Car-trim plants need a robot arm that works beside people at hand-loaded benches, without a fence. It finds small painted or plated parts such as door handles where they lie, lifts them, shows them to an inspector, and follows an edge by touch. Polish, dust and wash water reach the arm all day, so it wears a protective cover that plant staff can take off for washing without dismantling the arm.

If power fails, the arm must hold its load, and any joint must still be movable by hand to free a trapped person. A faulty joint should be replaceable as a unit. Plants also want a spare 6 mm air line led to the hand. Shared work falls under ISO 10218-1.

A purchasing group orders for all the plants and compares several bidders. It wants a mid-priced machine: sound, but not a laboratory instrument. The maker is a robot builder with its own assembly and machining, and suppliers for castings, forgings, sheet metal, plastics, rubber, textiles, electronics and coatings.

| Item | Target or limit |
|---|---|
| Volume | 1,000 a year |
| Reach, shoulder axis to axis of tool face | 900 mm |
| Payload, tool included | 4 kg |
| Parts handled | up to 1.5 kg, 5 to 40 mm thick |
| Joint speed | 160°/s near the base, 200°/s at the hand |
| Travel of every joint | at least ±140° |
| Repeatability | ±0.1 mm |
| Sag at the hand when power fails at rest | 40 mm |
| Mass | bare arm 25 kg; all with stand 60 kg |
| Supply | 48 V DC, 220 W on average |
| Protection, temperature | IP54, 0 to 50 °C |
| Tool face | ISO 9409-1-50-4-M6, with 24 V, 1.5 A |
| Stand | mounting face 600 mm above floor, within 400 × 400 mm |

## Design

**1. The level arm sets the torque**

The worst case is the arm stretched out level with 4 kg in hand. I take links of 429 and 411.5 mm and a last offset of 106 mm. That puts the tool axis 946 mm from the shoulder axis.

Estimated link masses are 8.8 kg at 0.21 m, 3.9 kg at 0.66 m and 4.4 kg at 0.89 m, which make 82 N m. The payload, centred 0.12 m beyond the tool face, adds 4 × 9.81 × 1.1 = 43 N m. Cover and hose add about 3.

| Joint | Needs | Rated / peak |
|---|---|---|
| J1 | no weight, only acceleration | 140 / 157 N m |
| J2 | 128 N m | 140 / 157 |
| J3 | 56 N m | 140 / 157 |
| J4 | 13 N m | 31 / 54 |
| J5 | 10 N m | 31 / 54 |
| J6 | 2 N m, tool 50 mm off axis | 31 / 54 |

**2. Two joint sizes, three of each**

One size throughout would be simplest to stock. The small one gives 31 N m where the shoulder needs 128. The large one carries 1.6 kg more in gear and motor alone. Three of them at the wrist add 1.6 × 9.81 × (0.84 + 0.84 + 0.88) = 40 N m, which takes J2 to 168, past its peak. So there are two sizes of one layout, and each joint comes out whole.

**3. A gear without backlash**

A planetary gear with 3 arcminutes of play moves the hand 0.8 mm at full reach, eight times the repeatability allowed. I buy 100:1 strain wave units with crossed roller bearings, size 25 and size 17, bored through for the wires. Frameless motors of 550 W and 150 W drive them: 0.8 × 550 W at 180°/s is 140 N m. One magnetic ring marks the rotor's angle and another the output's.

**4. Holding the load when power fails**

A friction brake that is released by its coil needs a magnet to lift the whole clamping spring, 500 N here. Instead a six-armed steel star sits on the rotor, clamped between bronze rings. A sprung pin rises between its arms when current stops, and the solenoid only works against about 0.5 N.

The clamp slips under shock: 2 × 0.12 × 500 N × 19.8 mm = 2.4 N m, or 240 N m at the joint. Friction may spread that from 200 to 320. The elbow's smaller seam opens near 290, so J3 gets a spring of 300 N instead: it slips at 120 to 192 N m, and has 56 to hold. J3 therefore has its own spare. At J2 that spare might not hold 128 N m, so each drive board stores its spring, and the controller won't start an arm with a J3 module there, or with a 500 N one at J3.

The price is sag. A rotor may turn a sixth of a turn before it is caught, 0.6° at the joint. At full stretch the fingertips are 1.22, 0.79 and 0.38 m from J2, J3 and J4, so that adds up to 25 mm there; three arms would give 50, more than the 40 allowed. The fall also drags the clamp round: unslowed, J2 could slip 0.6° × 128 / (200 − 128) = 1.1°, another 23 mm. So the drives short the motor windings for 0.2 s as power drops.

At 550 W and 314 rad/s, 10.3 A in each phase means 17.8 V of back-EMF. A 48 V supply gives a phase 19.6 V, so its resistance is at most 1.8 / 10.3 = 0.175 Ω. Shorted, the motor brakes with 3 × (17.8 / 314)² / 0.175 = 0.055 N m for each rad/s. J2's load, 1.28 N m at the rotor, then turns it at 23 rad/s at most, and the joint at 0.23. That leaves the clamp 12 × 0.23² / 2 = 0.32 J to take up: it slips 0.32 / (200 − 128) = 0.0044 rad, or 5 mm at the fingertips. J3 and J4 add less than 1, which makes about 31 mm in all.

In motion the drives pulse the short, so that no phase carries more than its rated current, 10.3 A here; J2's load, falling from rest, drives only 7.5. A steady short at 314 rad/s could brake with 0.055 × 314 = 17 N m, or 1,700 at the joint, where the gear bears 369.

With the cap off, a finger on the pin's stem frees the joint.

**5. Cast links, wedged together**

Housings, foot, elbow and arm tubes are A356, gravity die cast; all but the foot need sand cores. At up to 3,000 of a kind a year, pressure-die tooling is hard to repay, and its steel cores could not leave these hollow shapes. At the forearm's waist, 71 mm across with a 5 mm wall, even the full 320 N m gives 20 MPa.

Axial bolts would need outside flanges that pinch and catch the cover. Each seam is instead a spigot in a cup. Radial countersunk screws, 0.15 mm off their threads, wedge the faces shut, and a rubber band covers them. An estimated 13 kN closes a large seam, which opens at 13 kN × 108.5 mm / 4 = 350 N m.

**6. Wires on the axes**

Outside cables would snag and foul the cover. Supply, data bus and camera coax run through a tube in each joint, 13 mm bore in the large and 10 mm in the small. Grommets and ties keep the twist on the axis. J1 twists them 270° over 0.18 m, or 1,500° a metre. Above the foot, outside run only the air line, in a 32 mm corrugated hose held by three straps, and two short leads from the wrist to the tool.

**7. Seeing, gripping and tracing**

A camera above the bench would be hidden by the arm. Mine sits in a pod 75 mm off the last axis, 4 mm clear of the 85 mm wrist, with four lamps behind a white face.

The tool is a bought force sensor and a bought gripper, opening 0 to 50 mm at 130 N. Between them a 6 mm plate carries an arm with a ball-tipped tracing spindle. The spindle has no drive: the robot leads the ball along the edge by the sensor.

**8. A cover that does not wring itself**

One long jacket would be twisted 270° by J1. Four covers of 1 mm coated cloth dress the foot, shoulder, upper arm and forearm, and overlap in round necks at the axes. Each has two panels, one sewn seam and one hook-and-loop placket, so it comes off without tools once straps and hose are undone. The last two joints stay bare and rely on their seals.

**9. A stand that does not nod**

The column is 120 mm square steel tube, 4 mm thick and 570 mm long. At 128 N m it tilts 0.08 mrad, or 0.08 mm at full reach. An 80 mm tube would give 0.28 mm. Four M12 anchors must hold it: loose, 52.8 kg on a 320 mm base tips at 83 N m.

**Making**

- Castings: machined at seams and seats, drilled in jigs, painted.
- Output flanges, end plates, encoder nuts and tool flange: 6061, turned.
- Shafts: 42CrMo4, turned and ground.
- Caps, trim rings and pod shells: PC-ABS, moulded.
- Brake stars and pressure rings: laser-cut.
- Bands and grommets: pressed rubber.
- Cover panels: cut flat, stretched over pads and sewn.
- Stand: laser-cut plates, sawn tube, welded and powder-coated.
- Bought: gears, motors, bearings, seals, solenoids, camera, sensor, gripper, hose.

**Assembly and service**

1. Build each joint on the bench: stator, rotor, end plate, gear, output flange, brake, encoders, board. Pick shims for slip torque and encoder gap.
2. Wire the foot through its open underside and bolt it to the stand.
3. Build upward joint by joint, threading finished harnesses through each open link.
4. Fit the end module, camera, caps and tool; then covers, straps and hose.

To change a joint, open its cover, cap and seam bands, unplug the harnesses and undo the radial screws.

**Check against the brief**

- Volume: processes chosen for 1,000 a year; price not costed.
- Reach: met, 946 mm.
- Payload: met on paper. J2 needs 128 of its 140 N m on estimated masses, and a full 1.8 kg part at the fingertips adds about 1; the links have to be weighed before release.
- Parts: met. The jaws open 0 to 50 mm; the tool's estimated 2.2 kg leaves 1.8 kg; grip is 2 × 0.2 × 130 = 52 N against 15 N of weight.
- Finding parts and following edges: to be tested on painted and plated samples. The bare aluminium finger tips need soft pads, which aren't in the model yet.
- Speed: met, 180 and 225°/s. Lifting at full stretch, J2 has only 29 N m spare for some 12 kg m², so it takes over a second to reach speed.
- Travel: met by the joints, ±155° at the least; to be tested with cover and hose.
- Repeatability: to be tested.
- Sag: met on paper, about 31 mm at the fingertips at full stretch, with the windings shorted; to be tested.
- Power failure in motion: open. At 10.3 A a phase J2 brakes with 175 N m, 47 more than its load, so from full speed downward it needs 12 × 3.14 / 47 = 0.8 s to slow to a creep, not 0.2. The drives must keep up the short that long; whether the brakes catch at full speed is to be tested.
- Freeing by hand: missed; cover and cap have to come off first.
- Mass: met, 22.6 kg bare and 52.8 kg in all.
- Supply: 48 V met; 220 W average to be tested.
- IP54 and temperature: to be tested.
- Tool face: met. 24 V supply: its limiter is set at 1.5 A, and the model counts on only 1.35 A through it. Limiter and socket must be chosen for more than 1.5 A; whether the full 1.5 A gets through is then to be tested.
- Air line: missed; it is led only as far as the hose's cuff, which hangs free beyond the last strap.
- Stand: met, 600 mm high and 360 × 320 mm.
- ISO 10218-1: to be assessed together with the control box.

Weak spots that stay open:

- Freeing a joint by hand means opening cover and cap first.
- Travel ends in software, without hard stops. These must be added, for a joint freed by hand could wring its wires.
- The hose's lower end lies loose on the floor and is dragged as J1 turns.
- The smaller seam at the elbow opens near 290 N m, by an estimated clamping force; J3's brake can put 192 there at its highest friction. Sideways, J1's can put more: a blow at the fingertips, with the upper arm upright and the forearm level, gives 320 × 0.73 / 0.79 = 296. The foot's seam is as near its 350: with the arm upright, a level blow at the fingertips puts 320 × 1.30 / 1.22 = 341 there. Both seams need more screws or a larger diameter, worked out for the bent arm too, and then a load test.
- The wrist wires' twist in J6, about 2,300° a metre, is close to their limit and needs a life test.

**Next**

The model that follows still lacks the first three of these; all four hold up its release, as do the hard stops, stronger seams, finger pads and 24 V limiter named above.

1. Put a sealed push rod in every cap, to press the pin's stem through the cloth while someone holds the arm up. Its stroke, seal and return have to be worked out: it must push the pin 3 mm and come back by itself, or it would keep the brake open, and the hood leaves only 1 mm above J1's cap.
2. Clamp the hose to the column, off the floor, and work out its loop for J1's travel.
3. Lead the air line on to a fitting on the end module; try its slack over J4 to J6.
4. Measure the whole sag, and test whether the pin catches when power fails at full speed, and how far the braking motors then lift the 48 V line. In a large joint it then has 2.5 ms between two arms and rises only some 0.25 mm, so it may be knocked back until the joint has slowed.

design.py (build123d, millimetres) builds the pieces and their assembly, and ends with product, the parts list, where each made piece names the folder of its shop programs. Its other words: bodies: what moves as one, the first standing still; joins: how the copies of a body hold; joints: a tree, each at 0 in the pose drawn; loose: taken away before the rest moves; stops: copies that meet at the end of a range; couples: gears, screws, belts and cables; springs: their two ends; order: each copy with the way it comes from, and how far; show: about six seconds of the product at work; stands: false if it is held, hung or bolted down; mounted: what a wall, door or bench holds; yearly: how many are made in a year; spec: the ratings, loads, sizes and flows of such a product; drives: what moves each axis; tools: tool points with their payload; unit: two parts of one bought reducer or screw; harnesses: wires and cables with their ends, holds and runs, cut to length; tolerances: datums, sizes and fits that matter, by piece. Part 1 of 4:

FILE: design.py
"""Six-axis collaborative robot arm, 900 mm reach, with wrist camera, protective sleeve, hose, tool and pedestal."""

import math
from collections import defaultdict
from functools import cache

from build123d import *


# ---------------------------------------------------------------- axes
SHOULDER_HEIGHT, UPPER_ARM, FOREARM, FOREARM_OFFSET, FLANGE_FACE = 145.2, 429, 411.5, 129.7, -113.2
POSE = (13, -15.5, -93.5, 18, 135, 0)  # J1 to J6, counted from the arm standing straight up
TRAVEL = (270, 180, 155, 180, 180, 270)  # each way
RATIO, EFFICIENCY = 100, 0.8

# ---------------------------------------------------------------- fasteners and fits
PITCH = {2.5: 0.45, 3: 0.5, 4: 0.7, 5: 0.8, 6: 1, 8: 1.25, 10: 1.5}
CLEARANCE = {2.5: 2.9, 3: 3.4, 4: 4.5, 5: 5.5, 6: 6.6, 8: 9, 10: 11}
CAP_HEAD = {2.5: (4.5, 2), 3: (5.5, 2.5), 4: (7, 3), 5: (8.5, 4), 6: (10, 5), 8: (13, 6), 10: (16, 8)}  # ISO 4762: across, key
SUNK_KEY = {2.5: 1.5, 3: 2, 4: 2.5, 5: 3}  # ISO 10642
SUNK_HEAD = 2.24  # ISO 10642: head over thread
PLAY, CLOSE_PLAY, LEAD_IN = 0.04, 0.02, 0.5  # the play comes off every pilot and spigot
BEARING_PRESS, BEARING_BOND, DOWEL_PRESS, DOWEL_SLIP, TUBE_PRESS = 0.01, 0.03, 0.03, 0.03, 0.03
KEY_PIN, KEY_REACH = (4, 8), 3.5
SEAM_DRAW, SEAM_POSITION, SEAM_FACE, THREAD_PLAY = 0.15, 0.07, 0.03, 0.05
LIP_PRESS, LIP_GRIP, JOINT_SEAL_WIDTH = 0.2, 0.3, 5  # of a lip seal in its seat and on its shaft
BAND_THICK, BAND_STRETCH = 1.5, 1.5
SEAL_CORD, SEAL_DEPTH, SEAL_WIDTH = 1.5, 1.25, 2  # the O-rings all lie at rest, and are squeezed 17%
FOAM_THICK, FOAM_GAP = 2, 1.35  # foam is squeezed by a third
CAP_WASHER, EARTH_WASHER, FOOT_WASHER = (7, 3.2, 0.5), (8, 4.3, 0.5), (20, 10.5, 2)


# A seam joins two links: a spigot in a cup, with an O-ring at its root, and a key pin and radial countersunk screws under a rubber band.
# The tapped holes lie SEAM_DRAW nearer the shoulder than the countersinks, so that the heads wedge the two faces together.
# Both are drilled through the bushes of a jig that seats on the seam's face, within SEAM_POSITION, so that every screw draws by 0.08 to 0.22, which is less than its play in hole and thread.
# Tightened crosswise to 2.5 N m (M3: 1.1), the screws close a large seam with 13 kN, which keeps it shut to 350 N m, and a small one with 5 kN, to 100 N m.
class LARGE_SEAM:
    name, d, ring, band = "Large", 115, 7, 12
    spigot, bore, length = 102, 90, 15.5
    screw, screw_length, screws, screw_at = 4, 10, 12, 11


class ELBOW_SEAM(LARGE_SEAM):
    name, d = "Elbow", 95
    spigot, bore = 82, 70


class SMALL_SEAM:
    name, d, ring, band = "Small", 85, 4, 9
    spigot, bore, length = 75, 65, 10.5
    screw, screw_length, screws, screw_at = 3, 8, 8, 7.5


for seam in (LARGE_SEAM, ELBOW_SEAM, SMALL_SEAM):
    seam.pilot = seam.spigot - CLOSE_PLAY
    seam.gland, seam.slot_floor = seam.pilot + 2 * SEAL_DEPTH, seam.screw_at - KEY_PIN[0] / 2 - 0.5


# A joint module: z runs from the output to the cap, the side port points along +x, the origin is where the two axes cross.
class LARGE:  # J1, J2, J3
    name, seam, d, top, out, port = "Large", LARGE_SEAM, 120, 80, -80, 66
    neck, blend, rim, trim, cap_round, dish, post_circle, post_angles = 110, 18, 30.2, 42.5, 6, 86, 100, (45, 135, 225, 315)
    room, deck, sleeve, lug_circle, lug_angles = 110, -6, 86, 87, (67.5, 157.5, 247.5, 337.5)
    gear, gear_face, gear_seat, gear_d, gear_flange, gear_pilot = 25, -57, -15, 107, 16, 67
    gear_circle, gear_screw, gear_screws, gear_screw_length = 96, 5, 8, 25
    case_d, rollers, nose, inner_ring, spline = 86, 70, 64, 14, 64
    out_circle, out_screw, out_screws, out_screw_length = 42, 8, 8, 16
    bearing, shaft, bearing_d, bearing_w, inner_race, front_bearing = "6805", 25, 37, 7, 28.8, -8.5
    stator, air_gap, stack, winding, rotor_seat, collar = 80, 49, (0, 30), 5, 28, 29.6
    tube, guide, guide_d, nut_thread, shaft_seal_width, joint_seal = 15, "6702", 21, 20, 5, (100, 110)
    well, star_hub, pin_radius, pin_angle, key_angle, pad_angles = 93, 44, 47.8, 100, 0, (160, 219)
    channels = dict(port=(33, 13), motor=(294, 13), brake=(120, 7))  # angle and width of the wires' ways past the brake
    peak, speed, watts, amps = 157, 180, 550, 10.3
    # The greased star is shimmed to slip at 2.4 N m, twice what the level arm asks; at a friction of 0.1 to 0.16 that is 200 to 320 N m, under the 369 that the gear bears in a stop.
    brake_seat, brake_force = 35, 500
    plug, motor_plug, motor_nets, bundle = "XT30 2", "MR30 3", ("U", "V", "W"), 3.2
    grams = dict(outer=620, inner=330, circular=310, flex=70, cam=170, stator=740, rotor=260, spring=9)


class SMALL:  # J4, J5, J6
    name, seam, d, top, out, port = "Small", SMALL_SEAM, 90, 60, -57, 49
    neck, blend, rim, trim, cap_round, dish, post_circle, post_angles = 81, 14, 22.7, 33, 5, 58, 71, (60, 180, 300)
    room, deck, sleeve, lug_circle, lug_angles = 81, -5, 59, 61, (90, 210, 330)
    gear, gear_face, gear_seat, gear_d, gear_flange, gear_pilot = 17, -41, -12, 79, 13, 48
    gear_circle, gear_screw, gear_screws, gear_screw_length = 71, 4, 6, 20
    case_d, rollers, nose, inner_ring, spline = 63, 50, 45, 11, 43
    out_circle, out_screw, out_screws, out_screw_length = 27, 5, 6, 12
    bearing, shaft, bearing_d, bearing_w, inner_race, front_bearing = "6803", 17, 26, 5, 19.9, -7
    stator, air_gap, stack, winding, rotor_seat, collar = 52, 32.5, (2, 14), 3.2, 19.5, 21.6
    tube, guide, guide_d, nut_thread, shaft_seal_width, joint_seal = 12, "6701", 18, 16, 3, (72, 81)
    well, star_hub, pin_radius, pin_angle, key_angle, pad_angles = 65, 33, 34.2, 128, 180, (188, 250)
    channels = dict(port=(44, 10), motor=(278, 11), brake=(158, 7))
    peak, speed, watts, amps = 54, 225, 150, 2.8
    brake_seat, brake_force = 25, 150  # the star is shimmed to slip at 0.5 N m
    plug, motor_plug, motor_nets, bundle = "Micro-Fit 2x1", "Micro-Fit 2x3", ("WINDING", None, "GND", "W", "V", "U"), 2.1
    grams = dict(outer=270, inner=135, circular=160, flex=25, cam=70, stator=150, rotor=48, spring=2.5)


RIM_TILT, TRIM_TILT, CAP_DRAFT, CAP_WALL, CAP_LIP, DISH_DEPTH = 27, 21.5, 1, 2.5, 1.5, 0.6
NOTCH_WIDTH, CAP_FLOOR = 7.4, 2
GASKET_WIDTH, RUNNING_GAP, COLLAR_HEIGHT, NOSE_DEPTH = 3.2, 0.5, 5, 1.5
PILOT_DEPTH, SPLINE_WIDTH, CAM_WIDTH, CAM_FLAT, PRELOAD_GAP, BEARING_LIP = 3, 7, 9, 0.5, 0.8, 1.2
PLATE_THICK, LUG_D, PLATE_SCREW, PLATE_SCREW_LENGTH = 4, 8.5, 3, 10
STAR_LIFT, STAR_THICK, STAR_ARMS, STAR_ARM, STAR_GAP, SPRING_GAP = 1.8, 1.5, 6, (9, 2.6), 0.3, 3  # the arms taper from root to tip, and spring
HUB_FLAT, HUB_RECESS, BRAKE_PLAY, SHIM_ROOM = 1, 2, 0.2, 0.6  # of the friction ring's hub; the room that the nut has for a thinner shim
BRAKE_SHIM, ENCODER_SHIM = (5, 0.5), (1.5, 0.3)  # width, and middle thickness: each is picked when the module is built
NUT_PITCH, NUT_PILOT, NUT_THREAD, NUT_RELIEF, NUT_D, NUT_LIP, SPANNER_CIRCLE, SPANNER_HOLE = 0.75, 1.4, 4.2, 1.1, 48, 1.5, 33, 2.5
PIN_D, PIN_HEAD, PIN_HEAD_THICK, PIN_STROKE, PIN_THREAD, PIN_PLAY = 5, 9, 3, 3, 4, 0.16
PIN_SHANK, PIN_POCKET, PIN_PROUD, PIN_NOTCH = 5.5, 2, 2, 6.5  # pushed home, the pin's stem still stands PIN_PROUD above the drive board
SOLENOID, SOLENOID_EARS, SOLENOID_SCREWS, SOLENOID_THREAD = (9, 12, 16), (5.5, 3.5), [(1, -8.5), (1, 8.5)], 5.5
SOLENOID_FLOOR, SOLENOID_ROOM, PLUNGER_TAIL = 2, 1, (2, 4.5, 0.6)  # the room is milled off the motor's sleeve; the tail's rod and clip
# The spring gives 0.31 N with the pin up in the star, and 0.55 N with it down. The solenoid pulls it down with 1.3 N, on 48 V for 50 ms, and holds it on 12 V.
BRAKE_SPRING = dict(wire=0.25, outer=4.6, coils=6, free_length=11, fitted_length=4)
ELBOW_BRAKE_FORCE = 300  # J3's star is shimmed to slip at 1.4 N m, which is 120 to 192 N m at the joint: the elbow's smaller seam opens near 290
CAP_POST, POST_FLATS, SHORT_STUD, LONG_STUD, BOARD_THICK = 12, 5.5, 4, 6, 1.6
TUBE_WALL, GUIDE_WIDTH, GUARD_RIB, LEAD_WAY, CHANNEL_ROUND, SCREW_WAY = 1, 4, 1.5, 12, 3.2, 8
# Each encoder ring has a master and a nonius track of 1.28 mm poles, whose field dies out within 2 mm. Its reader, 0.9 high, hangs 0.4 above them.
# The rings' depth under the board's bosses is gauged, and brought to READER_GAP within 0.03 by the shim under the encoder nut.
MOTOR_RING, OUTPUT_RING, RING_THICK, READER_GAP, READER_CIRCLES = (41, 56), 30, 2, 1.3, dict(MOTOR=48.5, OUTPUT=22.5)
BOSS_D, PAD_GAP, PAD_THICK = 6, 0.8, 1  # the board stands on bosses, and presses its heat pad on the end plate's rim
GUARD_LIP, GUARD_WALL, GUARD_LENGTH, GUARD_PRESS = 1.2, 1.2, 3, 0.5
GROMMET_LAP, GROMMET_LIPS, BUS_BORE, COAX, COAX_BORE = 1, (0.8, 2), 1.7, 0.8, 0.7
STRANDS = dict(power=(1.5, 0), bus=(-1.9, 1.3), camera=(-1.4, -1.8))  # where each passes a grommet
TIE_SLEEVE = (10, 5, 8)  # it keeps the wires off the edges of the post that they are tied to

for s in (LARGE, SMALL):
    s.bottom = s.out + s.seam.ring + s.seam.band + RUNNING_GAP
    s.gear_bore, s.lip_bore, s.web = s.gear_d + 1, s.bearing_d - 3, s.front_bearing + s.bearing_w
    s.plate, s.trough = s.top - 36, s.stack[0] - s.winding - 0.8
    s.sleeve_top, s.rear_bearing = s.plate - PLATE_THICK, s.plate - BEARING_LIP - s.bearing_w
    s.star_top = s.plate + STAR_LIFT + STAR_THICK
    s.spring_foot = s.star_top + STAR_THICK + BRAKE_SHIM[1]
    s.spring_seat, s.nut = s.spring_foot + SPRING_GAP, s.plate + STAR_LIFT + ENCODER_SHIM[1]
    s.shoulder = s.nut + NUT_PILOT
    s.guide_seat = s.shoulder + NUT_THREAD
    s.rings = s.guide_seat + GUIDE_WIDTH
    s.tube_top, s.tube_bore = s.rings + RING_THICK, s.tube - 2 * TUBE_WALL
    s.board = s.tube_top + READER_GAP
    s.plate_d, s.star_d, s.cap_seat = s.room - 2, 2 * (s.pin_radius - STAR_GAP) - PIN_D, s.board + BOARD_THICK + CAP_POST
    s.cup_floor, s.seal_floor = s.out + s.seam.length + RUNNING_GAP, s.bottom + JOINT_SEAL_WIDTH + 0.2
    s.cam_bore, s.cam_top, s.journal = s.shaft - 1, s.gear_seat - 0.5, s.shaft + BEARING_PRESS
    s.rated = round(EFFICIENCY * s.watts / math.radians(s.speed))

# ---------------------------------------------------------------- foot and links
FOOT_D, FOOT_RIM, FOOT_WALL, FOOT_HEIGHT = 180, 6, 6, SHOULDER_HEIGHT + LARGE.out
BOLT_CIRCLE, BOLT_SEAT, POCKET_D, BOLT_ANGLES = 156, 9, 32, (45, 135, 225, 315)  # four M10
FOOT_PINS, FOOT_PIN_D, FOOT_PIN_DEPTH, FOOT_SLOT = [(0, 76), (0, -76)], 6, 7, 1.5  # one pin stands in a hole, the other in a slot
GLAND_HEIGHT, GLAND_FACE, GLAND_THREAD, GLAND_SEAT, GLAND_LENGTH, ARM_CABLE = 22, 74, 20, 28, 26, 13
EARTH_SCREW, EARTH_SEAT = (-76, 0), 8
BRIDGE_Z, BRIDGE_THICK, BRIDGE_WIDTH, BRIDGE_EYE, BRIDGE_SCREWS = 20, 1.5, 11, 25, [(0, -58), (0, 58)]
UPPER_WAIST, FOREARM_WAIST, FOREARM_WAIST_AT, ELBOW_FACE = 86, 71, 228, 60
LINK_WALL = 5

# ---------------------------------------------------------------- end module and camera pod, about J6
END_BOTTOM, LIGHT_HEIGHT, LIGHT_WALL, FLANGE_RIM, FLANGE_PAD = -102, 7, 2, -108, -99
END_CIRCLE, END_SCREWS, FLANGE_PIN, FLANGE_PIN_ANGLE, FLANGE_PIN_REACH = 74, 6, (3, 6), 90, 2
WINDOW_Z, WINDOW_ARC, WINDOW_CIRCLE = (-98.5, -95.5), 40, 97  # six sawn slots light three quarters of the ring
TOOL_D, TOOL_CIRCLE, TOOL_RECESS, TOOL_RECESS_DEPTH, TOOL_THREAD, TOOL_PIN = 63, 50, 31.5, 6, 6, 6  # ISO 9409-1-50-4-M6
TOOL_BOARD_D, TOOL_BOARD_CIRCLE, TOOL_BOARD_ANGLES, TOOL_SPACER = 62, 42, (90, 200, 325), 3  # its screws stand clear of the tool's threads
TIE_POST, TIE_POST_AT, TIE_POST_THREAD = (20, 9), (0, -6.5), 5.3  # it holds the wires on the axis of J6
BUTTON_THREAD, BUTTON_BEZEL, BUTTON_LENGTH, BUTTON_ANGLE, BUTTON_Z, SPOT_FACE = 10, 13, 14, 255, -77, 41.5
SOCKET_THREAD, SOCKET_ANGLES, SOCKET_Z, SOCKET_LENGTH, SOCKET_PROUD = 8, (20, 60), -72, 11, 5
NECK_FLAT, NECK_BACK, NECK_WIDTH, NECK_TOP, NECK_BORE, NECK_Z = -40, -52, 28, -62, 9, -76
NECK_SCREWS, NECK_PINS = [(y, z) for y in (-8.5, 8.5) for z in (-8, 8)], [(-10.5, 0), (10.5, 0)]
CAMERA_X, POD_SEAM, POD_FACE, POD_WALL, LENS_WINDOW, EYE, EYE_D = -75, -94, -163, 2, 20, (-84, 24), 7
# Pod sections: z, outer x, inner x, width, corner radius.
POD_DOME = [(POD_SEAM, -99, -46.5, 76, 17), (-80, -98.7, -46.8, 75.4, 17), (-67, -97.7, -47.5, 74, 17), (-58.5, -94.5, -50, 68, 16), (-53.5, -89, -55, 57, 13), (-51.5, -82, -62, 42, 8)]
POD_NOSE = [POD_DOME[0], (-128, -97.5, -47, 72.5, 15), (POD_FACE, -94, -47.6, 66, 11)]
KEEL_X, KEEL_WIDTH, KEEL_START, STRIP_WIDTH, STRIP_DEPTH = -59, 42, -112, 21, 0.4
POD_BUTTON_X, POD_BUTTON_RISE, POD_BUTTON_WALL, POD_PAD, POD_DRAFT = -72.5, (10.2, 26.2), (3.8, 2), 33.2, 0.6
SHELF_THICK, SHELF_RIM, SHELF_INSET, CAMERA_BODY, CAMERA_LENS = 4, (2, 3), POD_WALL + STRIP_DEPTH / 4 + FOAM_GAP, (30, 30, 40), (16, 26)
POD_POST, POD_POSTS, DOME_SCREWS = 60, [(CAMERA_X, -23), (CAMERA_X, 23)], [(-86, -19), (-86, 19)]
CAMERA_SCREWS, LAMP_WAY = [(CAMERA_X + x, y) for x in (-10, 10) for y in (-10, 10)], (-59, -20)
LAMPS, LAMP_BOARD, LAMP_SOCKET = [(CAMERA_X + x, y) for x in (-9, 9) for y in (-14, 14)], (26, 56), -56.5

# ---------------------------------------------------------------- plugs
POWER_NETS, BRAKE_NETS, WINDING_NETS, CAMERA_NETS = ("GND", "+48V"), ("+48V_BRAKE", "BRAKE"), ("WINDING", None, "GND"), ("CAMERA", "CAMERA_SCREEN")
BUS_LINES = {"IN": ("RX_P", "RX_N", "TX_P", "TX_N"), "OUT": ("TX_N", "TX_P", "RX_N", "RX_P")}
POD_NETS = ("+5V", "LAMP", "VISION", "GND", "POINT", "GND")
TOOL_SOCKETS = {"Eight-pin socket": ("+24V", "DI0", "DI1", "DI2", "DO0", "DO1", "DO2", "GND"), "Five-pin socket": ("+24V_SENSOR", "RS485_A", "GND", "RS485_B", "AI")}

# ---------------------------------------------------------------- tool, about J6
SENSOR_D, SENSOR_END, TOOL_PLATE_D, TOOL_PLATE_THICK = 74, -174, 76, 6
GRIPPER_TOP, GRIPPER_END, GRIPPER_D, GRIPPER_WAIST = SENSOR_END - TOOL_PLATE_THICK, -290, 72, 52
GRIPPER_CIRCLE, GRIPPER_SEAT, GRIPPER_ANGLES, GRIPPER_SOCKET_Z, SENSOR_SOCKET_Z = 60, -220, (50, 130, 230, 310), -190, -140
TOOL_PINS = [(-14, 0), (14, 0)]  # through the tool plate, into sensor and gripper
GRIPPER_POCKET, GRIPPER_SEAM, SENSOR_SEAM, SENSOR_STUDS = (16, -244), -272, -140, (-131, (250, 272))
JAW_WIDTH, JAW_STROKE, JAW_OPEN, JAW_HEAD, RACK = 29, 25, 8, (12, 12), (12, 36, 8)
FINGER_TIP, TIP_THICK, TIP_SCREWS = (-70, -26), 5, [(-9, -34), (9, -34)]
FINGER = [(12, -1), (18, -1), (18, -24), (14, -28), (14, -42), (8, -48), (8, -62), (TIP_THICK, -62), (TIP_THICK, -12), (12, -12)]  # y, z
FINGER_SCREWS, FINGER_BLEND = [(-9, -6.5), (9, -6.5)], 6.5
# The tracing spindle has no drive: the arm leads its ball along a contour by the force sensor. It hangs plumb, 50 under the gripped work, with the wrist at 45 degrees.
SPINDLE_RADIUS, SPINDLE_TILT, SPINDLE_D, SPINDLE_TAPER, SPINDLE_NECK, SPINDLE_LENGTH = 122, 45, 20, (30, 51), 16, 64
SPINDLE_NOSE, SPINDLE_NOSE_LENGTH, STYLUS_LENGTH, STYLUS_BALL, STYLUS_STEM = (19, 16), 28, 10, 3, 2
SPINDLE_ARM, SPINDLE_SCREW, SPINDLE_PINS, SPINDLE_TAPPED, SPINDLE_PIN_HOLE, SPINDLE_PIN_REACH = 24, (0, 3), [(-6.5, 3), (6.5, 3)], 9, 3.1, 4
SPINDLE_THREAD, SPINDLE_RELIEF, STYLUS_THREAD, STYLUS_COLLAR = (8, 11), (6, 2.5), (3, 4), (4, 2)  # across, long
HANDLE = [(-50, -343, 3, 5), (-36, -347, 6, 7), (-16, -355, 8, 8), (16, -368, 11, 8), (38, -373, 12, 9), (52, -373, 7, 7), (56, -372, 2, 3)]  # x, z, half height, half width

# ---------------------------------------------------------------- pedestal
STAND = 600
TOP_PLATE, TOP_SHIFT, TOP_ROUND, TOP_WINDOW, TOP_WINDOW_AT = (300, 200, 15), 50, 10, (68, 132), (146, -19)
COLUMN, COLUMN_WALL, COLUMN_BOLT_Z, COLUMN_SCREWS = 120, 4, -195, [(x, z) for x in (-40, 40) for z in (-138, -195)]
EDGE_BREAK = 0.5  # round both plates
FLOOR_PLATE, ANCHOR_HOLE, ANCHORS = (320, 320, 15), 14, [(x, y) for x in (-135, 135) for y in (-135, 135)]  # for four M12 floor anchors
NUT_PLATE, NUT_PLATE_Z = (94, 86, 8), -168  # it takes the screws for the control box's hanger
FASCIA_HEIGHT, FASCIA_THICK, FASCIA_NOTCH, FASCIA_NOTCH_AT = 70, 1.5, (32, 10), 103
FASCIA_BEND, FASCIA_GAP, FASCIA_TAB, FASCIA_SCREWS = 3, 0.5, (150, 20), [(-55, -88), (55, -88)]

# ---------------------------------------------------------------- sleeve and hose
CLOTH, FOLDS, DRAPE_STEP, DRAPE_POINTS, DRAPE_TRIM, RUN_OUT = 1, 9, 11, 62, 6, 10
# Skirt sections: z, reach toward -x and +x, half width, reach of the spout over the cable, and the cloth's level thickness there.
SKIRT, SPOUT_END = [(0, 99, 111, 104, 132, 1.1), (32, 80, 97, 83, 124, 1.5), (64, 59.5, 60, 59.5, 61.5, 3)], 121  # the spout's mouth is cut upright
# Drapes along a link: x, half width toward -y and +y, z of the widest line, depth toward -z and +z, squareness, height of the folds, their turn in degrees.
HOOD_DRAPE = [(-96, 67, 67, 0, 67, 67, 2, 0, 0), (-55, 64.5, 65, 0, 64, 64.5, 2, 1.5, 0), (0, 64, 64, 0, 64, 64, 2, 1.5, 8), (30, 63.5, 63.5, 0, 63.5, 63, 2, 2, 16),
              (56, 63.5, 63.5, 0, 63, 62.5, 2, 3.5, 50), (70, 64.5, 64.5, 0, 64.5, 64.5, 2, 0, 62), (100, 64, 64, 0, 64, 64, 2, 0, 62)]
UPPER_DRAPE = [(-66.7, 16, 16, 10, 82, 72, 4, 0, 0), (-57, 37, 39, 10, 83, 77, 4.5, 0, 0), (-46, 51, 54, 10, 83, 79, 5, 0, 0), (-28, 63, 67, 10, 84, 81, 6, 0, 0),
               (0, 70, 74, 10, 84, 81, 6, 0, 0), (30, 67, 75, 10, 85, 80, 5, 1, 8), (58, 65, 73, 5, 72, 81, 3.4, 0, 20), (84, 63, 68, 0, 59.5, 73, 2.4, 3, 32),
               (110, 60, 64, 0, 56.5, 62, 2.2, 6, 46), (150, 55, 61, 0, 50, 54, 2.2, 11, 68), (182, 49, 59, 0, 47, 48, 2.1, 9, 84),
               (200, 45, 54, 0, 45, 45, 2, 0, 90), (230, 45, 54, 0, 45, 45, 2, 0, 90), (255, 53, 56, 0, 48, 49, 2.1, 6, 90), (290, 61, 61, 0, 53, 55, 2.2, 6, 92),
               (320, 65, 67, 0, 58, 62, 2.2, 4, 96), (345, 68, 72, 0, 60, 73, 2.4, 2, 98), (371, 69, 75, 5, 72, 81, 3.4, 0, 100), (399, 69, 75, 10, 85, 80, 5, 0, 100),
               (429, 70, 72, 10, 84, 81, 6, 0, 100), (457, 63, 65, 10, 84, 81, 6, 0, 100), (475, 51, 51, 10, 83, 79, 5, 0, 100), (486, 37, 37, 10, 83, 77, 4.5, 0, 100),
               (495.7, 16, 16, 10, 82, 72, 4, 0, 100)]
FOREARM_DRAPE = [(-64.5, 13, 13, 48, 26, 45, 2.2, 0, 0), (-53.5, 34, 34, 44, 40, 50, 2.3, 0, 0), (-42, 47, 47, 42, 55, 55, 2.4, 0, 0), (-24, 59, 58, 38, 68, 55, 2.4, 1, 0),
                 (0, 65, 63, 33, 77, 55, 2.4, 2, 4), (28, 64, 61, 24, 75, 55, 2.4, 2.5, 10), (56, 57, 56, 12, 65, 55, 2.3, 2, 14), (84, 51, 51, 2, 53, 51, 2.1, 1.5, 16),
                 (115, 45.5, 45.5, 0, 45.5, 46, 2, 3, 18), (140, 40.5, 40.5, 0, 40.5, 40.5, 2, 0, 20), (172, 41, 41, 0, 41, 41, 2, 0, 20), (195, 40, 39, 0, 39, 40, 2, 6, 38),
                 (215, 39, 38.5, 0, 38.5, 39, 2, 7, 56), (240, 39, 38.5, 0, 38.5, 39, 2, 6, 48), (262, 39.5, 38.5, 0, 38.5, 40, 2, 6, 68), (284, 41, 41, 0, 41, 41, 2, 0, 86),
                 (315, 41.5, 41.5, 0, 41.5, 41.5, 2, 0, 110), (338, 45, 45, 0, 46, 46, 2.1, 5, 100), (362, 51, 47, 2, 62, 58, 2.6, 6, 88), (386, 57, 51, 6, 73, 70, 4, 5, 76),
                 (411, 60, 54, 8, 76, 72, 4.8, 3, 66), (434, 55, 49, 8, 76, 72, 4.4, 2, 60), (444, 48, 42, 8, 74, 70, 4, 0, 60), (454, 37, 33, 8, 70, 68, 3.6, 0, 60),
                 (463.3, 22, 20, 8, 62, 62, 3, 0, 60)]
# Across each axis a neck turns round a cuff
UPPER_HEM, FOREARM_HEM, HOOD_HEM, HOOD_TOP, HOOD_CROWN, HOOD_NECK = -64, -73, -86, 86.6, 250, 80
SLEEVE_CUFF, SLEEVE_NECK, ELBOW_NECK, PLACKET, DART, STITCH = (119, -79), 123, -84, 25, 25, (1, 0.3)
# Each cover is sewn along one seam. The other opens from hem to hem under a hook-and-loop placket, which lies between these x and these z.
HOOD_PLACKET, UPPER_PLACKET = ((0, 100), (-100, 0)), ((SLEEVE_NECK / 2, UPPER_ARM - SLEEVE_NECK / 2), (-100, 0))
FOREARM_PLACKET, SKIRT_PLACKET = ((0, FOREARM), (-FOREARM_OFFSET, FOREARM_HEM - 2)), ((-150, 0), (2, 56))
HOSE_D, HOSE_BORE, HOSE_WALL, HOSE_PITCH = 32, 24, 1, 7
HOSE_RIB = [(0, 0), (1.4, 0), (4.2, 1.2)]  # along the hose, and depth under the crest; the grooves are shallow vees
STRAP_WIDTH, STRAP_THICK, CUFF_D, CUFF_LENGTH, CUFF_DOME = 25, 2, 35, 24, 7
STRAP_FLARE = 1.6  # a soft loop's edges splay where the hose leans in it
CUFF_RIBS, CUFF_BARB = 3, 0.8  # they snap into the hose's grooves
CUFF_PLACE = Plane((444, -210, -354), z_dir=(4, 10, 2)).location
UPPER_STRAP, UPPER_STRAP_HOSE, FOREARM_STRAPS, FOREARM_STRAP_HOSE = 212, (92, 30), ((158, 5.5), (300, -5.5)), (47, -58)  # the forearm's: x, and turn about the link
HOSE_ARCH, HOSE_LEANS = (266, 110, 31), ((1, -0.03, -0.1), (1, 0.7, 0.12), (1, -0.19, 0.08))  # its way through the upper arm's strap, into the arch, and through the next strap
HOSE_SAG, HOSE_TAIL = (249, 39, -185), [(367, 35, -210), (444, 0, -260), (474, -120, -331), (462, -163, -343)]  # between the forearm's straps, and beyond them
TAG, SKIRT_TAG, STRAP_TAG, SENSOR_TAG = (46, 24, 2), (-7, 25), (76, -26), (41, -143, 222)  # angle, z; y, z; radius, z, angle


# ================================================================ features
BOTTOM = (Align.CENTER, Align.CENTER, Align.MIN)
TOP = (Align.CENTER, Align.CENTER, Align.MAX)
FLIP = Rot(180, 0, 0)


def polar(d, angles):
    return [(d / 2 * math.cos(math.radians(a)), d / 2 * math.sin(math.radians(a))) for a in angles]


def spaced(count, start=0):
    return [start + 360 * k / count for k in range(count)]


def level(points, z, turn=Rot()):
    return [Pos(x, y, z) * turn for x, y in points]


def radial(radius, z, angles):
    """Places on a barrel, each with its z pointing outward."""
    return [Rot(0, 0, a) * Pos(radius, 0, z) * Rot(0, 90, 0) for a in angles]


def chamfered(profile):
    """Corners (diameter, z, chamfer) as plain corners (diameter, z)."""
    corners = []
    for k, (d, z, *cut) in enumerate(profile):
        if not cut:
            corners.append((d, z))
        for other in (profile[k - 1], profile[(k + 1) % len(profile)]) if cut else ():
            share = cut[0] / math.hypot((other[0] - d) / 2, other[1] - z)
            corners.append((d + (other[0] - d) * share, z + (other[1] - z) * share))
    return corners


def turned(profile, mode=Mode.ADD):
    """Revolves a profile of (diameter, z) about z."""
    with BuildSketch(Plane.XZ) as half:
        corners = [(-d / 2, z) for d, z in chamfered(profile)]
        with BuildLine():
            Polyline(*corners, close=True)
        make_face()
    return revolve(half.sketch, Axis.Z, mode=mode)


def ring(d, bore, z0, z1, mode=Mode.ADD):
    return turned([(bore, z0), (d, z0), (d, z1), (bore, z1)], mode)


def holes(places, d, depth):
    """Flat-bottomed holes that go in against each place's z."""
    with Locations(*places):
        Cylinder(d / 2, depth, align=TOP, mode=Mode.SUBTRACT)


def drilled_holes(places, d, depth):
    """Blind holes that end in the drill's point."""
    holes(places, d, depth)
    with Locations(*[p * Pos(0, 0, -depth) for p in places]):
        Cone(0, d / 2, 0.3 * d, align=TOP, mode=Mode.SUBTRACT)


def sunk_holes(places, thread, depth):
    """Clearance holes with a 90 degree countersink for ISO 10642."""
    holes(places, CLEARANCE[thread], depth)
    with Locations(*[p * Pos(0, 0, 1) for p in places]):
        Cone(0, SUNK_HEAD * thread / 2 + 1, SUNK_HEAD * thread / 2 + 1, align=TOP, mode=Mode.SUBTRACT)


def block(x, y, z, mode=Mode.ADD):
    with Locations((sum(x) / 2, sum(y) / 2, sum(z) / 2)):
        Box(*(abs(b - a) for a, b in (x, y, z)), mode=mode)


def hexagon(flats, z0, z1, mode=Mode.ADD):
    with BuildSketch(Plane.XY.offset(z0)) as section:
        RegularPolygon(flats / 2, 6, major_radius=False)
    extrude(section.sketch, z1 - z0, mode=mode)


def plain_ring(d, bore, height):
    with BuildPart() as part:
        ring(d, bore, 0, height)
    return part.part


def seam_places(seam, draw=0, angles=None):
    """The screws of a seam whose faces meet at z = 0, with the cup above."""
    return radial(seam.d / 2 - BAND_THICK - 0.3, seam.screw_at - draw, angles or spaced(seam.screws, 180 / seam.screws))


def key_place(seam):
    return seam_places(seam, angles=[0])[0]


def cup_holes(frame, seam):
    sunk_holes([frame * p for p in seam_places(seam)], seam.screw, seam.screw_length)
    holes([frame * key_place(seam) * Pos(0, 0, 1)], KEY_PIN[0] - DOWEL_PRESS, KEY_PIN[1])


def spigot_holes(frame, seam):
    holes([frame * p for p in seam_places(seam, SEAM_DRAW)], seam.screw, seam.screw_length + 2)
    with Locations(frame * Pos(seam.pilot / 2, 0, seam.slot_floor)):  # slot for the key pin
        Box(seam.pilot - seam.bore + 2, KEY_PIN[0] + DOWEL_SLIP, seam.length, align=BOTTOM, mode=Mode.SUBTRACT)


def spigot(seam):
    with BuildPart() as part:
        turned([(seam.bore, -1), (seam.pilot, -1), (seam.pilot, seam.length, LEAD_IN), (seam.bore, seam.length)])
        spigot_holes(Pos(), seam)
    return part.part


def cup_outside(seam, face, way=1):
    """From the cup's mouth over its ring and the band's groove."""
    groove = seam.d - 2 * BAND_THICK
    return [(seam.gland, face, LEAD_IN), (seam.d, face, 0.3), (seam.d, face + way * (seam.ring - 0.5)), (groove, face + way * (seam.ring - 0.5)), (groove, face + way * (seam.ring + seam.band))]


def cup_step(seam, face, way=1):
    """From the O-ring's recess to the bore that takes the spigot."""
    return [(seam.gland, face + way * SEAL_WIDTH), (seam.spigot, face + way * SEAL_WIDTH, 0.3)]


# ================================================================ standard parts
@cache
def cap_screw(d, length):  # ISO 4762
    head, key = CAP_HEAD[d]
    with BuildPart() as part:
        turned([(0, -length), (d, -length, 0.12 * d), (d, 0), (head, 0), (head, d, 0.1 * d), (0, d)])
        hexagon(key, 0.45 * d, d, Mode.SUBTRACT)
    return part.part


@cache
def sunk_screw(d, length):  # ISO 10642
    with BuildPart() as part:
        turned([(0, -length), (d, -length, 0.1 * d), (d, -(SUNK_HEAD - 1) * d / 2), (SUNK_HEAD * d, 0), (0, 0)])
        hexagon(SUNK_KEY[d], -0.44 * d, 0, Mode.SUBTRACT)
    return part.part


def tapping_screw(d, length):
    with BuildPart() as part:
        turned([(0, -length), (0.2 * d, -length), (d, 0.8 * d - length), (d, 0), (1.9 * d, 0), (1.9 * d, 0.83 * d, 0.3 * d), (0, 0.83 * d)])
        with Locations(*[Pos(0, 0, d) * Rot(0, 0, a) for a in (0, 90)]):
            Box(d, 0.2 * d, d, mode=Mode.SUBTRACT)
    return part.part


def dowel(d, length):  # ISO 2338
    with BuildPart() as part:
        turned([(0, 0), (d, 0, 0.1 * d), (d, length, 0.1 * d), (0, length)])
    return part.part


def hexagon_post(length, stud):
    with BuildPart() as part:
        hexagon(POST_FLATS, 0, length)
        Cylinder(1.5, stud, align=TOP)
        holes([Pos(0, 0, length)], 3, 8)
    return part.part


def o_ring(bore, cord):
    with BuildPart() as part:
        Torus((bore + cord) / 2, cord / 2)
    return part.part


def lip_seal(bore, d, width):
    """A rotary shaft seal, with its lip toward +z."""
    wall, lip = (d - bore) / 8, bore - LIP_GRIP
    with BuildPart() as part:
        turned([(bore + 2 * wall, 0), (d + LIP_PRESS, 0), (d + LIP_PRESS, width), (d - 2 * wall, width), (d - 2 * wall, wall), (bore + 4 * wall, wall),
                (lip + 2 * wall, 0.8 * width), (lip, 0.8 * width)])
    return part.part


# ================================================================ joint module
def slanted(height, tilt):
    return Plane(Pos(0, 0, height) * Rot(0, -tilt, 0))


def port_frame(s):
    return Pos(s.port, 0, 0) * Rot(0, 90, 0)


@cache
def housing_skin(s, stock=0):
    """A crowned barrel that blends into its side port, cut on the slant for the cap."""
    reach = 25 - s.bottom
    end = (s.d - (s.d - s.seam.d) * (reach / s.bottom) ** 2) / 2
    with BuildPart() as part:
        with BuildSketch(Plane.XZ):
            with BuildLine():
                ThreePointArc((-end, -reach), (-s.d / 2, 0), (-end, reach))
                Polyline((-end, reach), (0, reach), (0, -reach), (-end, -reach))
            make_face()
        revolve(axis=Axis.Z)
        with BuildSketch(Plane.YZ):
            Circle(s.neck / 2)
        extrude(amount=s.port + 25)
        fillet(part.edges().filter_by(GeomType.BSPLINE), s.blend)
        split(bisect_by=Plane.YZ.offset(s.port + stock), keep=Keep.BOTTOM)
        split(bisect_by=Plane.XY.offset(s.bottom - stock), keep=Keep.TOP)
        split(bisect_by=slanted(s.rim, RIM_TILT).offset(stock), keep=Keep.BOTTOM)
    return part.part


@cache
def housing_room(s, stock=0):
    """The cored room round the motor sleeve, and the cable way from it to the port."""
    top = s.sleeve_top + stock
    with BuildPart() as part:
        with BuildSketch(Plane.XY):
            Polygon((0, 0), (s.port + 40, 0), (s.port + 40, s.seam.bore / 2), (s.port - 2, s.seam.bore / 2), (0, s.room / 2 - 2), align=None)
        revolve(axis=Axis.X)
        turned([(0, s.out), (s.gear_bore + 7, s.out), (s.gear_bore + 7, s.deck, 2), (0, s.deck)], Mode.SUBTRACT)
        ring(s.room, 0, s.deck, s.top + 10)
        turned([(0, s.deck), (s.sleeve + 3, s.deck), (s.sleeve, s.deck + 1.5), (s.sleeve, top), (0, top)], Mode.SUBTRACT)
        holes(level(polar(s.lug_circle, s.lug_angles), top), LUG_D, top - s.deck)
    return part.part


def housing_bores(s):
    """From the output side: seal seat, gear bore, gear pilot, bearing lip and seat, winding room, stator seat."""
    recess, lip = s.gear_seat + PILOT_DEPTH, s.front_bearing - PRELOAD_GAP
    return [(s.joint_seal[1], s.bottom, s.seal_floor), (s.gear_bore, s.seal_floor, s.gear_seat), (s.gear_pilot, s.gear_seat, recess), (s.lip_bore, recess, lip),
            (s.bearing_d, lip, s.web), (s.stator - 3, s.web, s.stack[0]), (s.stator, s.stack[0], s.sleeve_top)]


def housing(s):
    with BuildPart() as part:
        add(housing_skin(s))
        ring(s.room - 1, 0, s.deck, s.sleeve_top + 1)
        add(housing_room(s), mode=Mode.SUBTRACT)
        add(port_frame(s) * spigot(s.seam))
        turned([(0, s.bottom), *[(d, z) for d, *ends in housing_bores(s) for z in ends], (0, s.sleeve_top)], Mode.SUBTRACT)
        for d, z, way in ((s.joint_seal[1], s.bottom, 1), (s.stator, s.sleeve_top, -1)):
            turned([(0, z), (d + 2 * LEAD_IN, z), (d - 2, z + way * (LEAD_IN + 1)), (0, z + way * (LEAD_IN + 1))], Mode.SUBTRACT)
        if s is LARGE:  # trough for the winding
            ring(s.stator - 3, s.air_gap, s.trough, s.web, Mode.SUBTRACT)
        holes(level(polar(s.gear_circle, spaced(s.gear_screws)), s.deck), s.gear_screw, s.deck - s.gear_seat)
        holes(level(polar(s.lug_circle, s.lug_angles), s.sleeve_top), PLATE_SCREW, PLATE_SCREW_LENGTH - 2)
        with Locations(Rot(0, 0, s.channels["motor"][0]) * Pos(s.stator / 2, 0, s.stack[1])):  # way out for the motor's leads
            Box(s.sleeve - s.stator + 2, LEAD_WAY, s.top, align=BOTTOM, mode=Mode.SUBTRACT)
        with Locations(solenoid_flat(s)):
            Box(2 * SOLENOID_ROOM, 2 * SOLENOID[1], s.top, align=(Align.MIN, Align.CENTER, Align.MIN), mode=Mode.SUBTRACT)
    return part.part


def cap_cone(s, inset=0):
    """The drafted barrel that cap and trim ring are cut from."""
    with BuildPart() as part:
        taper = 2 * math.tan(math.radians(CAP_DRAFT))
        turned([(0, -5), (s.d - 2 * inset + 5 * taper, -5), (s.d - 2 * inset - (s.top - inset) * taper, s.top - inset), (0, s.top - inset)])
        fillet(part.edges().filter_by(GeomType.CIRCLE).sort_by(Axis.Z)[-1], s.cap_round - inset)
    return part.part


def cap_lip(s, play=0):
    with BuildPart() as part:
        add(cap_cone(s, CAP_WALL / 2 + play))
        split(bisect_by=slanted(s.trim + CAP_LIP - play, TRIM_TILT), keep=Keep.BOTTOM)
    return part.part


def cap_notches(s, floor, width):
    with BuildSketch(Plane.XY.offset(floor)) as notches:
        with Locations(*[Rot(0, 0, a) * Pos(s.post_circle / 2 + 8, 0) for a in s.post_angles]):
            SlotCenterToCenter(16, width)
    extrude(notches.sketch, s.top - s.cap_seat, taper=-2, mode=Mode.SUBTRACT)


def cap_skin(s):
    with BuildPart() as part:
        add(cap_cone(s))
        turned([(0, s.top - DISH_DEPTH), (s.dish - 3, s.top - DISH_DEPTH), (s.dish, s.top), (0, s.top)], Mode.SUBTRACT)
        cap_notches(s, s.cap_seat + CAP_FLOOR, NOTCH_WIDTH)
    return part.part


def cap_room(s):
    with BuildPart() as part:
        add(cap_cone(s, CAP_WALL))
        cap_notches(s, s.cap_seat, NOTCH_WIDTH + 2 * CAP_FLOOR)
    return part.part


def cap(s):
    with BuildPart() as part:
        add(cap_skin(s))
        add(cap_room(s), mode=Mode.SUBTRACT)
        split(bisect_by=slanted(s.trim, TRIM_TILT), keep=Keep.TOP)
        add(cap_lip(s), mode=Mode.SUBTRACT)
        holes(level(polar(s.post_circle, s.post_angles), s.cap_seat + CAP_FLOOR), CLEARANCE[3], CAP_FLOOR)
    return part.part


def trim_ring(s):
    with BuildPart() as part:
        add(cap_cone(s))
        split(bisect_by=slanted(s.trim, TRIM_TILT), keep=Keep.BOTTOM)
        add(cap_lip(s, 0.1))
        add(cap_cone(s, CAP_WALL), mode=Mode.SUBTRACT)
        split(bisect_by=slanted(s.rim, RIM_TILT).offset(FOAM_GAP), keep=Keep.TOP)
    return part.part


def cap_gasket(s):
    outer, stretch = s.d / 2 - 0.7, 1 / math.cos(math.radians(RIM_TILT))
    with BuildPart() as part:
        with BuildSketch():
            Ellipse(outer * stretch, outer)
            Ellipse(outer * stretch - GASKET_WIDTH, outer - GASKET_WIDTH, mode=Mode.SUBTRACT)
        extrude(amount=FOAM_THICK)
    return part.part


def output_frame(s):
    return Pos(0, 0, s.out) * Rot(0, 0, s.key_angle)


def gear_key(s):
    """The pin that clocks the flange on the gear."""
    return level(polar(s.nose - 2 * KEY_PIN[0], [180 / s.out_screws]), s.gear_face)[0]


def guard_seat(s):
    return s.tube_bore + 2 * GUARD_WALL - GUARD_PRESS


def flange_profile(s):
    """Round from the cup's mouth: ring, band groove, collar for the lip seal, recess for the gear's nose, stop for the cable tube, guard's seat, cup."""
    collar, end, lip = s.joint_seal[0], s.gear_face + COLLAR_HEIGHT, s.cup_floor + GUARD_LENGTH + 0.2
    return [*cup_outside(s.seam, s.out), (collar, s.bottom - RUNNING_GAP), (collar, end, 1), (s.case_d + 3, end), (s.case_d + 3, s.gear_face + NOSE_DEPTH),
            (s.nose, s.gear_face + NOSE_DEPTH, 0.3), (s.nose, s.gear_face), (s.tube_bore, s.gear_face), (s.tube_bore, lip), (guard_seat(s), lip),
            (guard_seat(s), s.cup_floor, 0.3), (s.seam.spigot, s.cup_floor), *cup_step(s.seam, s.out)[::-1]]


def output_flange(s):
    with BuildPart() as part:
        turned(flange_profile(s))
        holes(level(polar(s.out_circle, spaced(s.out_screws)), s.gear_face), CLEARANCE[s.out_screw], s.gear_face - s.cup_floor)
        holes([gear_key(s)], KEY_PIN[0] - DOWEL_PRESS, s.gear_face - s.cup_floor)
        cup_holes(output_frame(s), s.seam)
    return part.part


def seam_band(seam):
    return plain_ring(seam.d, seam.d - 2 * BAND_THICK - BAND_STRETCH, seam.band + 0.4)


def tube_profile(s):
    """From the output: the seat that is pressed into the gear, and the land for shaft seal, guide bearing and encoder ring."""
    step, land = s.gear_face + s.inner_ring, s.tube - BEARING_PRESS
    return [(s.tube_bore, s.gear_face), (s.tube + TUBE_PRESS, s.gear_face), (s.tube + TUBE_PRESS, step), (land, step + 1), (land, s.tube_top, 0.3), (s.tube_bore, s.tube_top)]


def cable_tube(s):
    with BuildPart() as part:
        turned(tube_profile(s))
    return part.part


def wire_guard(s):
    seat, bore = guard_seat(s) + GUARD_PRESS, s.tube_bore
    with BuildPart() as part:
        turned([(bore, -GUARD_LENGTH), (seat, -GUARD_LENGTH), (seat, 0), (seat + 2, 0), (seat + 2, GUARD_LIP), (bore, GUARD_LIP)])
        fillet(part.edges().group_by(Axis.Z)[-1].filter_by(GeomType.CIRCLE).sort_by(SortBy.RADIUS)[0], 1)
    return part.part


def shaft_profile(s):
    """From the gear's end: cam seat, bearing seat, rotor seat, collar, bearing seat, the nut's shoulder, relief and thread."""
    start, end, cam, relief = s.cam_top - CAM_WIDTH, s.guide_seat - SHIM_ROOM, s.cam_bore - CLOSE_PLAY, s.nut_thread - 1.6 * NUT_PITCH
    return [(s.tube + 1, start), (cam, start, 0.3), (cam, s.cam_top), (s.journal, s.cam_top, 0.2), (s.journal, s.web), (s.rotor_seat, s.web, 0.3),
            (s.rotor_seat, s.stack[1]), (s.collar, s.stack[1]), (s.collar, s.stack[1] + 2), (s.rotor_seat, s.stack[1] + 2), (s.rotor_seat, s.rear_bearing),
            (s.journal, s.rear_bearing), (s.journal, s.shoulder, 0.2), (relief, s.shoulder), (relief, s.shoulder + NUT_RELIEF), (s.nut_thread, s.shoulder + NUT_RELIEF),
            (s.nut_thread, end, 0.3), (s.tube + 1, end)]


def rotor_shaft(s):
    with BuildPart() as part:
        turned(shaft_profile(s))
        block((s.cam_bore / 2 - CAM_FLAT, s.shaft), (-s.shaft, s.shaft), (s.cam_top - CAM_WIDTH, s.cam_top - 1), Mode.SUBTRACT)
    return part.part


def channel_plans(s):
    """The wires' ways past end plate and drive board; a rib of the plate's rim stands between each and the brake star."""
    return [Rot(0, 0, angle) * Pos(s.well / 2 + GUARD_RIB + 6, 0) * RectangleRounded(12, width, CHANNEL_ROUND, mode=Mode.PRIVATE) for angle, width in s.channels.values()]


def cut_channels(s, z0, z1):
    with BuildSketch(Plane.XY.offset(z0)) as channels:
        add(channel_plans(s))
    extrude(channels.sketch, z1 - z0, mode=Mode.SUBTRACT)


def brake_frame(s):
    return Rot(0, 0, s.pin_angle) * Pos(s.pin_radius, 0, s.sleeve_top)


def solenoid_flat(s):
    """The foot of the flat that is milled on the motor's sleeve beside the solenoid."""
    return brake_frame(s) * Pos(-SOLENOID[0] / 2 - SOLENOID_ROOM, 0, -SOLENOID[2] - SOLENOID_ROOM)


def plate_profile(s):
    seat, bore = s.plate - BEARING_LIP, s.bearing_d + BEARING_BOND
    return [(bore, s.rear_bearing, 0.3), (s.stator - PLAY, s.rear_bearing, LEAD_IN), (s.stator - PLAY, s.sleeve_top), (s.plate_d, s.sleeve_top),
            (s.plate_d, s.board), (s.well, s.board), (s.well, s.plate), (s.lip_bore, s.plate), (s.lip_bore, seat), (bore, seat)]


def end_plate(s):
    """A cup round the brake. Its rim guides the catch pin's head, carries the drive board, and leads the bridges' heat to the housing."""
    posts, rim = polar(s.post_circle, s.post_angles), s.board - s.plate
    with BuildPart() as part:
        turned(plate_profile(s))
        ring(s.room, 0, s.board - PAD_GAP, s.board, Mode.SUBTRACT)
        with Locations(*level(posts, s.board)):
            Cylinder(BOSS_D / 2, PAD_GAP, align=TOP)
        cut_channels(s, s.sleeve_top, s.board)
        holes(level(posts, s.board), 3, LONG_STUD)
        holes([brake_frame(s) * Pos(0, 0, PLATE_THICK + rim)], PIN_HEAD, rim + PIN_POCKET)
        holes([brake_frame(s) * Pos(0, 0, PLATE_THICK)], PIN_D, PLATE_THICK)
        holes(level(polar(s.lug_circle, s.lug_angles), s.board), SCREW_WAY, rim)
        sunk_holes(level(polar(s.lug_circle, s.lug_angles), s.plate), PLATE_SCREW, PLATE_THICK)
        holes([brake_frame(s) * p for p in level(SOLENOID_SCREWS, 0, FLIP)], 2.5, SOLENOID_THREAD)
    return part.part


def heat_pad(s):
    first, last = s.pad_angles
    with BuildPart() as part:
        with BuildSketch(Plane.XZ.rotated((0, 0, first))):
            with Locations(((s.well + s.plate_d) / 4, PAD_THICK / 2)):
                Rectangle((s.plate_d - s.well) / 2 - 1, PAD_THICK)
        revolve(axis=Axis.Z, revolution_arc=last - first)
    return part.part

def grommet(s):  # it is slit to go round the wires; the slit is not drawn
    """Grips the supply's wires, the bus and the camera's cable, so that their twist ends there."""
    (under, over), flange, neck = GROMMET_LIPS, s.tube_bore + 2 * GROMMET_LAP, s.tube_bore + GUARD_PRESS
    with BuildPart() as part:
        turned([(0, -under), (flange, -under), (flange, 0), (neck, 0), (neck, BOARD_THICK), (flange, BOARD_THICK), (flange, BOARD_THICK + over, 0.5), (0, BOARD_THICK + over)])
        for at, d in zip(STRANDS.values(), (s.bundle, BUS_BORE, COAX_BORE)):
            holes([Pos(*at, BOARD_THICK + over)], d, under + BOARD_THICK + over)
    return part.part


def friction_profile(s):
    """From the bearing: foot, flange under the star, hub for star, pressure ring and spring, recess for the nut's nose, bore."""
    foot, under, face, top, bore = s.plate - BEARING_LIP, s.plate + RUNNING_GAP, s.plate + STAR_LIFT, s.spring_seat - SHIM_ROOM, s.journal + BEARING_BOND
    return [(bore, foot, 0.3), (s.inner_race, foot), (s.inner_race, under), (s.star_hub, under), (s.star_hub, face), (s.brake_seat, face), (s.brake_seat, top, 0.3),
            (s.shaft + 2 * HUB_RECESS, top), (s.shaft + 2 * HUB_RECESS, face), (bore, face)]


def friction_ring(s):
    """Bonded on the shaft and clamped by the nut. Two flats on its hub take the pressure ring round with it."""
    with BuildPart() as part:
        turned(friction_profile(s))
        for side in (-1, 1):
            block((side * (s.brake_seat / 2 - HUB_FLAT), side * s.star_hub), (-s.star_hub, s.star_hub), (s.star_top - RUNNING_GAP, s.spring_seat), Mode.SUBTRACT)
    return part.part


def pressure_ring(s):
    with BuildPart() as part:
        with BuildSketch() as plan:
            Circle(s.star_hub / 2)
            Circle((s.brake_seat + BRAKE_PLAY) / 2, mode=Mode.SUBTRACT)
            with PolarLocations((s.brake_seat + BRAKE_PLAY) / 2, 2):
                Rectangle(2 * HUB_FLAT, s.brake_seat / 2)
        extrude(plan.sketch, STAR_THICK)
    return part.part


def brake_shim(s):  # DIN 988
    return plain_ring(s.brake_seat + 2 * BRAKE_SHIM[0], s.brake_seat + BRAKE_PLAY, BRAKE_SHIM[1])


def encoder_shim(s):
    return plain_ring(s.shaft + 2 * ENCODER_SHIM[0], s.shaft + BRAKE_PLAY, ENCODER_SHIM[1])


def brake_star(s):
    (root, tip), start, end = STAR_ARM, s.star_hub / 2 - 1, s.star_d / 2
    with BuildPart() as part:
        with BuildSketch() as star:
            Circle(s.star_hub / 2)
            with PolarLocations(0, STAR_ARMS):
                Polygon((start, -root / 2), (end, -tip / 2), (end, tip / 2), (start, root / 2), align=None)
            fillet(star.vertices().sort_by_distance((0, 0, 0))[:2 * STAR_ARMS], 4)
            Circle((s.brake_seat + BRAKE_PLAY) / 2, mode=Mode.SUBTRACT)
        extrude(amount=STAR_THICK)
    return part.part


def nut_profile(s):
    """From the shim: nose, spring seat, seat and lip for the motor's ring, seat for the guide bearing, thread, pilot."""
    nose, seat, pilot, lip = s.shaft + 2 * (HUB_RECESS - BRAKE_PLAY), s.spring_seat, s.journal + CLOSE_PLAY, MOTOR_RING[0] - PLAY
    return [(pilot, s.nut, 0.2), (nose, s.nut), (nose, seat), (s.star_hub + 1, seat), (NUT_D, s.rings - NUT_LIP), (NUT_D, s.rings), (lip, s.rings),
            (lip, s.rings + NUT_LIP, 0.3), (lip - 2 * NUT_LIP, s.rings + NUT_LIP), (lip - 2 * NUT_LIP, s.rings), (s.guide_d + CLOSE_PLAY, s.rings, 0.3),
            (s.guide_d + CLOSE_PLAY, s.guide_seat), (s.nut_thread, s.guide_seat), (s.nut_thread, s.shoulder + SHIM_ROOM), (pilot, s.shoulder + SHIM_ROOM)]


def spanner_holes(s):
    return level(polar(SPANNER_CIRCLE, (0, 180)), s.rings)


def encoder_nut(s):
    """It clamps shim, friction ring and bearing on the shaft, and backs the brake's spring. It carries the motor's encoder ring and the cable tube's guide bearing."""
    with BuildPart() as part:
        turned(nut_profile(s))
        holes(spanner_holes(s), SPANNER_HOLE, s.rings - s.spring_seat)
    return part.part


def drive_board(s):
    with BuildPart() as part:
        ring(s.plate_d, s.tube_bore, 0, BOARD_THICK)
        cut_channels(s, 0, BOARD_THICK)
        with BuildSketch():  # notch for the catch pin's stem
            with Locations(Rot(0, 0, s.pin_angle) * Pos(s.pin_radius + PIN_NOTCH, 0)):
                SlotCenterToCenter(2 * PIN_NOTCH, PIN_NOTCH)
        extrude(amount=BOARD_THICK, mode=Mode.SUBTRACT)
        holes(level(polar(s.post_circle, s.post_angles), BOARD_THICK), 3.2, BOARD_THICK)
    return part.part


PIN_FOOT, PIN_TOP = PLATE_THICK - PIN_POCKET - PIN_SHANK, LARGE.board + BOARD_THICK + PIN_PROUD - LARGE.sleeve_top
PIN_COLLAR = PIN_FOOT + PIN_SHANK, PIN_FOOT + PIN_SHANK + PIN_HEAD_THICK
PIN_PROFILE = [(0, PIN_FOOT), (PIN_D - 2 * PIN_PLAY, PIN_FOOT, 0.3), (PIN_D - 2 * PIN_PLAY, PIN_COLLAR[0]), (PIN_HEAD - PIN_PLAY, PIN_COLLAR[0], 0.3),
               (PIN_HEAD - PIN_PLAY, PIN_COLLAR[1]), (PIN_D - 2 * PIN_PLAY, PIN_COLLAR[1]), (PIN_D - 2 * PIN_PLAY, PIN_TOP, LEAD_IN), (0, PIN_TOP)]
SPRING_ENDS = SOLENOID_FLOOR - SOLENOID[2], SOLENOID_FLOOR - SOLENOID[2] + BRAKE_SPRING["fitted_length"]


def make_catch_pin():
    """Without current its head rises between the brake star's arms. The solenoid draws it down; with the cap off, so does a finger on its stem."""
    with BuildPart() as part:
        turned(PIN_PROFILE)
        holes([Pos(0, 0, PIN_FOOT) * FLIP], 3, PIN_THREAD + 1)
    return part.part


def make_brake_solenoid():
    (x, y), (width, thick) = SOLENOID_SCREWS[1], SOLENOID_EARS
    with BuildPart() as part:
        Box(*SOLENOID, align=TOP)
        with BuildSketch():
            with Locations((x, 0)):
                SlotCenterToCenter(2 * y, width, rotation=90)
        extrude(amount=-thick)
        holes([Pos()], PIN_D + 0.1, -SPRING_ENDS[0])
        holes([Pos()], PLUNGER_TAIL[0] + 0.1, SOLENOID[2])
        holes(level(SOLENOID_SCREWS, 0), CLEARANCE[2.5], thick)
    return part.part


def make_solenoid_plunger():
    (rod, clip, thick), stop = PLUNGER_TAIL, -SOLENOID[2] - PIN_STROKE
    with BuildPart() as part:
        turned([(0, PIN_FOOT + PIN_THREAD), (3, PIN_FOOT + PIN_THREAD), (3, PIN_FOOT), (PIN_D, PIN_FOOT), (PIN_D, SPRING_ENDS[1]), (rod, SPRING_ENDS[1]),
                (rod, stop), (clip, stop), (clip, stop - thick), (0, stop - thick)])
    return part.part


def make_solenoid_return_spring():  # the coils are drawn as a tube
    return plain_ring(BRAKE_SPRING["outer"], BRAKE_SPRING["outer"] - 2 * BRAKE_SPRING["wire"], BRAKE_SPRING["fitted_length"])


def rotor_bearing(s):
    """Bore, inner ring's outside, outside, width."""
    return s.shaft, s.inner_race, s.bearing_d, s.bearing_w


def guide_bearing(s):
    return s.tube, s.tube + 2.4, s.guide_d, GUIDE_WIDTH


def ball_track(race, width, mode):  # the row of balls is drawn as one ring
    with Locations((0, 0, width / 2)):
        Torus(race / 2, width / 8, mode=mode)


def bearing_outer_ring(bore, race, d, width):
    with BuildPart() as part:
        turned([(race, 0), (d, 0, 0.3), (d, width, 0.3), (race, width)])
        ball_track(race, width, Mode.ADD)
    return part.part


def bearing_inner_ring(bore, race, d, width):
    with BuildPart() as part:
        ring(race, bore, 0, width)
        ball_track(race, width, Mode.SUBTRACT)
    return part.part


def preload_wave_washer(s):  # drawn as the room that it is squeezed into
    return plain_ring(s.bearing_d - 0.4, s.lip_bore, PRELOAD_GAP)


def brake_wave_washer(s):  # drawn as the room that it is squeezed into
    return plain_ring(s.star_hub, s.brake_seat + 1, SPRING_GAP)


def joint_seal(s):
    return lip_seal(*s.joint_seal, JOINT_SEAL_WIDTH)


def shaft_seal(s):
    return lip_seal(s.tube, s.cam_bore, s.shaft_seal_width)


def seam_seal(seam):
    return o_ring(seam.spigot, SEAL_CORD)
